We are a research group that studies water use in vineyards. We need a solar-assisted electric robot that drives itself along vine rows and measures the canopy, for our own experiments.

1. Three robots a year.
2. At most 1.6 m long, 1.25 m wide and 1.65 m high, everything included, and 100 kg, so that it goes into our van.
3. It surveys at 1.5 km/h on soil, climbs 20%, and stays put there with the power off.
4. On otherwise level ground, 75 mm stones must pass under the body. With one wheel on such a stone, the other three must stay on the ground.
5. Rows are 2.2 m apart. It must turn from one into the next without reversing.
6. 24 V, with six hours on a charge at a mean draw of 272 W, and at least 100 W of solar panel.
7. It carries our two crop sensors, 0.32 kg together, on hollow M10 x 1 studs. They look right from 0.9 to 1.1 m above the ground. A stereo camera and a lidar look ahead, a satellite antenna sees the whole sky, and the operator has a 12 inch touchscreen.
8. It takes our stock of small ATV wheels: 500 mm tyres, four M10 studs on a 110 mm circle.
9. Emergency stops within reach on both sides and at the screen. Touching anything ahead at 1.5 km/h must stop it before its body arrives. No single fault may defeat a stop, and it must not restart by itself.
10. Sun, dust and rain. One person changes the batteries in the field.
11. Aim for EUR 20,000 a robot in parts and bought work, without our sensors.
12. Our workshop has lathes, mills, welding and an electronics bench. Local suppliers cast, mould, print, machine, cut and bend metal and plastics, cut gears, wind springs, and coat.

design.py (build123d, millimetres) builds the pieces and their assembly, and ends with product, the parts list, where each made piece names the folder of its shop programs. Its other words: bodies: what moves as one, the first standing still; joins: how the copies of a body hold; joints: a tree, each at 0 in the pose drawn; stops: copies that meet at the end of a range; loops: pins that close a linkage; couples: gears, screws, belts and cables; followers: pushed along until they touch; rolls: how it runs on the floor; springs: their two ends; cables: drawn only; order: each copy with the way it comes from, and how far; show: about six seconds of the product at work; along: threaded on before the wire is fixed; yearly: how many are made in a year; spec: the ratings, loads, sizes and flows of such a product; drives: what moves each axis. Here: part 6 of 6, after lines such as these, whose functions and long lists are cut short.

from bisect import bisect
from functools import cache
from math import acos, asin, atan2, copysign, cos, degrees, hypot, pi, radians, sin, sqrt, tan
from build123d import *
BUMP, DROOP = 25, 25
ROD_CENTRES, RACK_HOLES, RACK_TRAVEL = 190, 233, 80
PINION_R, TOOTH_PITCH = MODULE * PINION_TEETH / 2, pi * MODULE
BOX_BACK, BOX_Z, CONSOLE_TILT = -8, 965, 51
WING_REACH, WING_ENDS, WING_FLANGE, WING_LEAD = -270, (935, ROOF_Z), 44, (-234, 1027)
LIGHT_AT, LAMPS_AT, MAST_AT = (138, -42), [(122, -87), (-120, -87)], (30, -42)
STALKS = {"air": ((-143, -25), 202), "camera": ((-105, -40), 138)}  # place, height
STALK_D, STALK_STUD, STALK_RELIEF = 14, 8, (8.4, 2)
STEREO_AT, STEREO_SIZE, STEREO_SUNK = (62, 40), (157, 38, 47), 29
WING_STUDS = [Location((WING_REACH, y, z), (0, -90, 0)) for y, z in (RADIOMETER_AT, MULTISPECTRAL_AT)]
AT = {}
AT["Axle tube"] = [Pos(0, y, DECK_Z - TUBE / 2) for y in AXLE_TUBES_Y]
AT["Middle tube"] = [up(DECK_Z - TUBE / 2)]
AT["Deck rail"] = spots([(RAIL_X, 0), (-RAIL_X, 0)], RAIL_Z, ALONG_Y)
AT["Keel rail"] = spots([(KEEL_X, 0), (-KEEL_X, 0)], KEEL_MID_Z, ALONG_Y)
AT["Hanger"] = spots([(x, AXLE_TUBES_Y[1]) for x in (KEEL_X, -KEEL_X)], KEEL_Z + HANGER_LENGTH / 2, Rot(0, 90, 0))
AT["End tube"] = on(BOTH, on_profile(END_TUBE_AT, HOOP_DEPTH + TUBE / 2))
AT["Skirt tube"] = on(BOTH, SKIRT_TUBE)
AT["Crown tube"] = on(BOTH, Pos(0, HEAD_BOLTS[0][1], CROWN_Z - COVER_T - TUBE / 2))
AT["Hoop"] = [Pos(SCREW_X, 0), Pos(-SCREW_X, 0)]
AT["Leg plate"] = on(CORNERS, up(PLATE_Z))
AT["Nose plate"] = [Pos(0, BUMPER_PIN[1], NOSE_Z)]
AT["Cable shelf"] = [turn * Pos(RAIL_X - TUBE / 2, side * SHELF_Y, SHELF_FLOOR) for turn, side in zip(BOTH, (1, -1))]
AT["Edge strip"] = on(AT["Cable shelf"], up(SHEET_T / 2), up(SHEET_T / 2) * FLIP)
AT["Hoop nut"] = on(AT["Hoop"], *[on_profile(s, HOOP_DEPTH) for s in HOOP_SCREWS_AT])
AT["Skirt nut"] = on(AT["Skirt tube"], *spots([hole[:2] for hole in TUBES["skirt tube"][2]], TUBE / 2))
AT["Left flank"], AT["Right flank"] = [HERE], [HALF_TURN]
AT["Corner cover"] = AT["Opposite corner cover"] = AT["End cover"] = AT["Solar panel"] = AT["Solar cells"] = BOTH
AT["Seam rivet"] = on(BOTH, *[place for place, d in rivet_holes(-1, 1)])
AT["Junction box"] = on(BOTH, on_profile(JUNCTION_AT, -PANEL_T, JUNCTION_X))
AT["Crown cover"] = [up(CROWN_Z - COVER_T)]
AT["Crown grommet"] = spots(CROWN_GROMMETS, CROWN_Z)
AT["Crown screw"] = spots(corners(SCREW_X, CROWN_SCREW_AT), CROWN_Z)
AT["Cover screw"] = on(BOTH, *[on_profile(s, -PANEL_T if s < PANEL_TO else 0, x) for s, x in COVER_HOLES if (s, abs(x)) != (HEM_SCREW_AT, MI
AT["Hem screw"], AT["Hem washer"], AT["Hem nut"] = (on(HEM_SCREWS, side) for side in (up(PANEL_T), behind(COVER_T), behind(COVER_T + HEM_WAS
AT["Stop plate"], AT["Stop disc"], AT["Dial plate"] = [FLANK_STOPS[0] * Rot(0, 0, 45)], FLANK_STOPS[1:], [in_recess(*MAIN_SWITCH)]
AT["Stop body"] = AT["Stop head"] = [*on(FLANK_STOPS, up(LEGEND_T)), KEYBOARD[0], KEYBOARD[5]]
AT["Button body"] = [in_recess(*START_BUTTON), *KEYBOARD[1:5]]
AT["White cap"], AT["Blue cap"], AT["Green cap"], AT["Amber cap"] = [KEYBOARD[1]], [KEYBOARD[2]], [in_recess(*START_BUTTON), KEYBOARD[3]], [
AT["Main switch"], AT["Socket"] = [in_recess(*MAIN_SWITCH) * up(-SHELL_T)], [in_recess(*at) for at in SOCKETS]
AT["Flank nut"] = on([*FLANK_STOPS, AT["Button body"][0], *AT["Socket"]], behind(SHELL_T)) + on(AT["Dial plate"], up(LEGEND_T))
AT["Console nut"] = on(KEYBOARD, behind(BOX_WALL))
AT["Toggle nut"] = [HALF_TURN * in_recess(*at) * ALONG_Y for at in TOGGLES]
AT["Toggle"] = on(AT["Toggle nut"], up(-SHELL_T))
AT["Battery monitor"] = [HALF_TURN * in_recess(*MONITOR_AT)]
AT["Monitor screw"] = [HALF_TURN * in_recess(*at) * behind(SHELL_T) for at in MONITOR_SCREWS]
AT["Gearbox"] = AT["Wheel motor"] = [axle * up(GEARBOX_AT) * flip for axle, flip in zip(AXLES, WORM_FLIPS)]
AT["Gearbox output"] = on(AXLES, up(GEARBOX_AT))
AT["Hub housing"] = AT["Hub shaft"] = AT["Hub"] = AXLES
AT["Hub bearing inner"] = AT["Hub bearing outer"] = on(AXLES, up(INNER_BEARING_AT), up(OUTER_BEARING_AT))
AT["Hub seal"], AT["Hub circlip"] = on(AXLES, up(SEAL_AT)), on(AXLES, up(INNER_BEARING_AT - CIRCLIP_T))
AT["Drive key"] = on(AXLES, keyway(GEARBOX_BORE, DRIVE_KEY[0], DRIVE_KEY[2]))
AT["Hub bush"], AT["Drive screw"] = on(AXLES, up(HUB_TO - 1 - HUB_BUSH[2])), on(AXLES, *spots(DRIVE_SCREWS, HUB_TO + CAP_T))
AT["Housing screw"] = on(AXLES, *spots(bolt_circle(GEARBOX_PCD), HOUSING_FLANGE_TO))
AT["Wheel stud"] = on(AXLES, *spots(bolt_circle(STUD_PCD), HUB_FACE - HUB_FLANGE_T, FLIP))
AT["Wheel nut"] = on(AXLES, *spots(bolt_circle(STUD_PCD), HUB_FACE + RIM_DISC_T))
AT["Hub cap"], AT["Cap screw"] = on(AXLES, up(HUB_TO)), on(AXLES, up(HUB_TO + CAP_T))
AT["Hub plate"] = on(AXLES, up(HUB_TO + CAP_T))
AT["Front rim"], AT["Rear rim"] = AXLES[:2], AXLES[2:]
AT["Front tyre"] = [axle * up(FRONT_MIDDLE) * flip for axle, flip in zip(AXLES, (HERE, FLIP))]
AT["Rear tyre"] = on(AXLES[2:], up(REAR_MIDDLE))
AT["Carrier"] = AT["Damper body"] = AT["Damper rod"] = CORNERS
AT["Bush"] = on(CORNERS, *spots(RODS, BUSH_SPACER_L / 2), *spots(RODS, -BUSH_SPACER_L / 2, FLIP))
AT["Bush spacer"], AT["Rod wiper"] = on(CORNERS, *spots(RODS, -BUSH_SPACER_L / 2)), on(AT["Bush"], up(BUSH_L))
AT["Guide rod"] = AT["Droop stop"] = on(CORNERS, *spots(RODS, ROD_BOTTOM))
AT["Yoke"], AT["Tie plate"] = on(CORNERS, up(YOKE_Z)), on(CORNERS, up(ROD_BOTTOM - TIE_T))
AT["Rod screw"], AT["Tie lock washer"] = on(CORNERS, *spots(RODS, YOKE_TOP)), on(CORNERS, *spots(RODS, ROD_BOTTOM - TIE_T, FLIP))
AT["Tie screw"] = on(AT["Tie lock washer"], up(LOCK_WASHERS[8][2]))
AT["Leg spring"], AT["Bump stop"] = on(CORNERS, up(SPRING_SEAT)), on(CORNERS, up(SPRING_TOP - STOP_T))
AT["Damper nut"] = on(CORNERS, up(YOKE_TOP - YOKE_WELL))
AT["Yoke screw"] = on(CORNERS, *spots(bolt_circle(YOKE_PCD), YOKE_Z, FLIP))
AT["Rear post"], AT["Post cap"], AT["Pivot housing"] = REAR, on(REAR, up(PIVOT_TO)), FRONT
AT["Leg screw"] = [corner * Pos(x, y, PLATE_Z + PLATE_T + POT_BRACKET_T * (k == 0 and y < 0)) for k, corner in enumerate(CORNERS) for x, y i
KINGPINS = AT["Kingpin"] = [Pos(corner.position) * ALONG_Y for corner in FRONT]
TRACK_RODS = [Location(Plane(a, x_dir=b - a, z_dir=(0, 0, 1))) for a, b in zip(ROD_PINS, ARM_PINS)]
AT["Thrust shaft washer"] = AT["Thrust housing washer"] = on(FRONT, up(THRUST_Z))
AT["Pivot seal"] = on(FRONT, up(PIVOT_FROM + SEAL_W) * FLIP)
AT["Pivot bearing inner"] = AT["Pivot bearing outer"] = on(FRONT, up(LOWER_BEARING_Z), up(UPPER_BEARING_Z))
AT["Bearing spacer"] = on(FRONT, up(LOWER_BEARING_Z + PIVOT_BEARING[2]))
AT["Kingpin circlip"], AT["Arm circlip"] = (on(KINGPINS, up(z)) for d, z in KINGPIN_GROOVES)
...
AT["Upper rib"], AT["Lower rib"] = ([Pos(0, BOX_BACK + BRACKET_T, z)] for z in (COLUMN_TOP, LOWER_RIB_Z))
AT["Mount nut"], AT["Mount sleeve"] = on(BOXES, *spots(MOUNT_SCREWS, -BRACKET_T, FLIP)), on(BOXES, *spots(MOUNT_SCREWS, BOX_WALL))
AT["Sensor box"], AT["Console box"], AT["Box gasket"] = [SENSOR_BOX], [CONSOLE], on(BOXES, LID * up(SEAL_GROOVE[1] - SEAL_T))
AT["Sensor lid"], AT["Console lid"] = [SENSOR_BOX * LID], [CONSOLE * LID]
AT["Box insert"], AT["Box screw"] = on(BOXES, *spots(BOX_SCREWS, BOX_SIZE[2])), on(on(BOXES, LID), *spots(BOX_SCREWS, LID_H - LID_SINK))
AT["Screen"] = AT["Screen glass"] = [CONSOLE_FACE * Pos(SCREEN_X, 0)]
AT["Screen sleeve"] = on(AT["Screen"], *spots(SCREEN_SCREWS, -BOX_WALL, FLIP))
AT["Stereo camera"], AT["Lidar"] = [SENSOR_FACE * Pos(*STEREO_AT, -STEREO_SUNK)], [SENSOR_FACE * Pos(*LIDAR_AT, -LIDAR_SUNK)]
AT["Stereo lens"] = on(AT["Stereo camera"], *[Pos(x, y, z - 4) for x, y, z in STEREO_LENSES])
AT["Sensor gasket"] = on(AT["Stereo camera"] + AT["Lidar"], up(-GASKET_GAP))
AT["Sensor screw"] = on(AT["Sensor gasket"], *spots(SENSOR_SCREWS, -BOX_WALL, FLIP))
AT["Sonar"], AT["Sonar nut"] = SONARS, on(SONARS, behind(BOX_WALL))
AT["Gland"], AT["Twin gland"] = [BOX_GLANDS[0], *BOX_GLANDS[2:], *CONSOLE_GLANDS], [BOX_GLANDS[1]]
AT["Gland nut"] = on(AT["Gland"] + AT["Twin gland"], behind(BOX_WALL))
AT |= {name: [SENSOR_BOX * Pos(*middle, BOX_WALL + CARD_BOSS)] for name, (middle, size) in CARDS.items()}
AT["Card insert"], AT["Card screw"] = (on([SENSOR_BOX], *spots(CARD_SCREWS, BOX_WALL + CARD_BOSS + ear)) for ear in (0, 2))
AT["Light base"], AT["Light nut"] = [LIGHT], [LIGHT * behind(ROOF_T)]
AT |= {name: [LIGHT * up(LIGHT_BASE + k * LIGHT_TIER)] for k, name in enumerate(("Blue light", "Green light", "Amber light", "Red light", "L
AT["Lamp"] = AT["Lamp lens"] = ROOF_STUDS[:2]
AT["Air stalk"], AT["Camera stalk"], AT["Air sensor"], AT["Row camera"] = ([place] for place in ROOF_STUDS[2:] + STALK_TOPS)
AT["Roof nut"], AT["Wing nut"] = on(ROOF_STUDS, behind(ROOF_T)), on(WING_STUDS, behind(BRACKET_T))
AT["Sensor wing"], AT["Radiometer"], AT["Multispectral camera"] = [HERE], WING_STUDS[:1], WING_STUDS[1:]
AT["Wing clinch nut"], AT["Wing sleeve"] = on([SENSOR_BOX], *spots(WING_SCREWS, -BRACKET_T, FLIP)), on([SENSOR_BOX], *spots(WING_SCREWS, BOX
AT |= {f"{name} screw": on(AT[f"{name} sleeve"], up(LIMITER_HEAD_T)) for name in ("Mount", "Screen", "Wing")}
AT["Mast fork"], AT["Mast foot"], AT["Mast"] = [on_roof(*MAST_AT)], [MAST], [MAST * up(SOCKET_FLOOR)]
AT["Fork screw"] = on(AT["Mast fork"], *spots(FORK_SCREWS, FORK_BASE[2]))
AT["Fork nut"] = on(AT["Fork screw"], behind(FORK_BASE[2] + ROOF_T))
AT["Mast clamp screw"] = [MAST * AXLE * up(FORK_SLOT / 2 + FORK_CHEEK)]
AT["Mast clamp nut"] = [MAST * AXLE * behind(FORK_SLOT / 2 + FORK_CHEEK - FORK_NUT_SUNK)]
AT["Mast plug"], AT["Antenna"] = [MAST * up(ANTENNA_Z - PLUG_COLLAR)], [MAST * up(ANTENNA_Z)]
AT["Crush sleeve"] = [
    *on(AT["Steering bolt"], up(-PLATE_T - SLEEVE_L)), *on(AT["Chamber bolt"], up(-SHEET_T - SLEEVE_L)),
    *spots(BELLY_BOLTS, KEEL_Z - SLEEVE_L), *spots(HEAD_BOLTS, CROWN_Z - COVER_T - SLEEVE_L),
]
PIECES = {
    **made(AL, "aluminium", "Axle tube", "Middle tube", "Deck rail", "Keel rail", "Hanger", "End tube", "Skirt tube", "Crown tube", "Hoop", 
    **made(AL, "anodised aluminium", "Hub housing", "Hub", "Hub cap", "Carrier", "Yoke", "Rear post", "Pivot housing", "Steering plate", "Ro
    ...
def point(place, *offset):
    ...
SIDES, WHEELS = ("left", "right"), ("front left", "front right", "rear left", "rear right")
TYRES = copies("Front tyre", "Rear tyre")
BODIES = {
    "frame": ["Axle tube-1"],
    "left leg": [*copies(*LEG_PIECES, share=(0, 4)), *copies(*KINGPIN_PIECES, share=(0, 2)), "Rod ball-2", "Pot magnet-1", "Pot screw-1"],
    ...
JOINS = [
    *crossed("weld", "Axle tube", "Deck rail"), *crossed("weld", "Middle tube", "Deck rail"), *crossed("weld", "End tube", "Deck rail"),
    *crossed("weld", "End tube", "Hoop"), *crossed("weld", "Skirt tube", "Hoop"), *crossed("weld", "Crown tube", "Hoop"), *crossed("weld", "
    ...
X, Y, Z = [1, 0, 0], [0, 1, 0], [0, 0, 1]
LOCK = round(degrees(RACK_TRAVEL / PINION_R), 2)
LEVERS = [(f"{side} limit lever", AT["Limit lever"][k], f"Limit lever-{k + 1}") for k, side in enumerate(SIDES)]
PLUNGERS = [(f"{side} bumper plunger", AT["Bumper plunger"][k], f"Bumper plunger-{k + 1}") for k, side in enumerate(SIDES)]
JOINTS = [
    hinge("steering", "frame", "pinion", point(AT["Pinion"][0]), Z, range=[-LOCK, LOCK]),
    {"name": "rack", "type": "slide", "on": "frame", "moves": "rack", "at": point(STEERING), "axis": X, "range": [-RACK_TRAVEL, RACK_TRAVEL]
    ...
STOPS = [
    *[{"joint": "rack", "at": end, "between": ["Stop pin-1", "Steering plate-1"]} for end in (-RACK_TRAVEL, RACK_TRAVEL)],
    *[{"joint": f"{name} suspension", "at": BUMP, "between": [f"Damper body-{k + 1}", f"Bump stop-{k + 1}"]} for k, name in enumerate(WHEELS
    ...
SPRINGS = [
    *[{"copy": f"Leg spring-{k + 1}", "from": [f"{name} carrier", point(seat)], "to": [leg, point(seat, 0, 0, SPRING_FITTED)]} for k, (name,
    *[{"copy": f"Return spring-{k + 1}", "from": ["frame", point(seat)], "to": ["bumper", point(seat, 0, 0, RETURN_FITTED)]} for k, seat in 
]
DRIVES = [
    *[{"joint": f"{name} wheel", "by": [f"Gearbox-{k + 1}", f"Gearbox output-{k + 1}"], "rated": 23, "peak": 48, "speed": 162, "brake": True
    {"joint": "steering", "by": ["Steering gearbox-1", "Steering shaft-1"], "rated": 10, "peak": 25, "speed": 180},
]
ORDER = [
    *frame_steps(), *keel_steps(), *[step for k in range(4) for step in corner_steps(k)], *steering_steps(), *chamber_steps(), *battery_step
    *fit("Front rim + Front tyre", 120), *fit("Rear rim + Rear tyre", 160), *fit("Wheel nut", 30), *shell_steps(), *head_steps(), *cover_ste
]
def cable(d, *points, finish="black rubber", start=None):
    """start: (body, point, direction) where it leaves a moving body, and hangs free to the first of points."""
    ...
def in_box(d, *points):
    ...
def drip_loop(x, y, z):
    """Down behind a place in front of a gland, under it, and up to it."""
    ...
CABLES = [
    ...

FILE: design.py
    in_box(4, (STEREO_AT[0], STEREO_AT[1], 86), (STEREO_AT[0], STEREO_AT[1], 60), (-100, STEREO_AT[1], 60), (-100, STEREO_AT[1], 30)),
    in_box(4, (30, -27, 22), (30, 0, 22)),
    *[in_box(4, (side * 157, -48, 50), (side * 45, -48, 58), (side * 45, 8, 58), (side * 45, 8, 40)) for side in (1, -1)],
    in_box(5, (LIGHT_AT[0], 104, 34), (LIGHT_AT[0], -40, 34), (90, -40, 22), (57, -40, 22)),
    *[in_box(4, (x, 124, 79), (x, 0, 79), (0.8 * x, -68, 22), (copysign(57, x), -68, 22)) for x, y in LAMPS_AT],
    *[in_box(4, (x, 121 + height + STALK_STUD, BOX_BACK - y), *end) for ((x, y), height), end in zip(STALKS.values(), ([(-143, 78, 17), (-63, 78, 17)], [(-105, 80, 32), (-105, 50, 24)]))],
    *[cable(4, point(place), (WING_LEAD[0], 18, point(place)[2]), (WING_LEAD[0], 18, z), (WING_LEAD[0], -54, z), (-135, -54, z), *end)
      for place, z, end in zip(WING_STUDS, (1030, 1024), ([(-95, -42, 1030), (-63, -42, 1030)], [(-125, -54, 1000), (-125, -38, 1000)]))],
    # The antenna lead hangs free as far as its gland. Folding the mast ahead draws it round the stack light, and its drip loop pays out.
    cable(6, (LIGHT_AT[0], 0, 1295), (176, 2, 1240), (228, -20, 1120), *drip_loop(228, -54, 1027), (115, -54, 1027), (105, -32, 992),
          finish="#b98a5e rubber", start=("mast", point(AT["Antenna"][0], 14, 16, 7.5), [0.2, 0.2, -1])),
]

product = {
    "name": "VineScout vineyard robot",
    "yearly": 3,
    "pieces": PIECES,
    "bodies": BODIES,
    "joins": JOINS,
    "joints": JOINTS,
    "stops": STOPS,
    "loops": [{"between": [f"{side} track rod", f"{side} leg"], "at": point(rod, ROD_CENTRES, 0), "axis": Z} for side, rod in zip(SIDES, TRACK_RODS)],
    "couples": [{"follows": "rack", "drive": "steering", "ratio": -radians(PINION_R), "between": ["Rack-1", "Pinion-1"]}],
    "followers": [
        *[{"joint": name, "between": [lever, "Stop pin-1"], "toward": -1} for name, switch, lever in LEVERS],
        *[{"joint": name, "between": [plunger, "Bumper post-1"], "toward": 1} for name, switch, plunger in PLUNGERS],
    ],
    "springs": SPRINGS,
    "rolls": {"along": [0, -1, 0], "wheels": [[f"{name} wheel", tyre] for name, tyre in zip(WHEELS, TYRES)]},
    "drives": DRIVES,
    "cables": CABLES,
    "order": ORDER,
    "show": [
        {"light": True, "seconds": 0.5},
        {"move": {"roll": 400, "front left suspension": BUMP - 1, "front right suspension": 12}, "seconds": 1, "steady": True},
        {"move": {"roll": 940, "front left suspension": 0, "front right suspension": 0, "rear left suspension": BUMP - 1, "rear right suspension": 12}, "seconds": 1.3, "steady": True},
        {"move": {"roll": 1300, "rear left suspension": 0, "rear right suspension": 0, "steering": LOCK - 1}, "seconds": 1.3, "steady": True},
        {"move": {"roll": 1700, "steering": 1 - LOCK}, "seconds": 2, "steady": True},
        {"move": {"roll": 1900, "steering": 0, "bumper": 15}, "seconds": 1.3},
        {"move": {"bumper": 0, "antenna fold": 90}, "seconds": 1},
    ],
    "spec": {"size": [1400, 1100, 1485], "grams": 100000, "volts": 24, "watts": 272, "run_hours": 6, "mates": [["Hub-1", "PCD 110"]]},
}
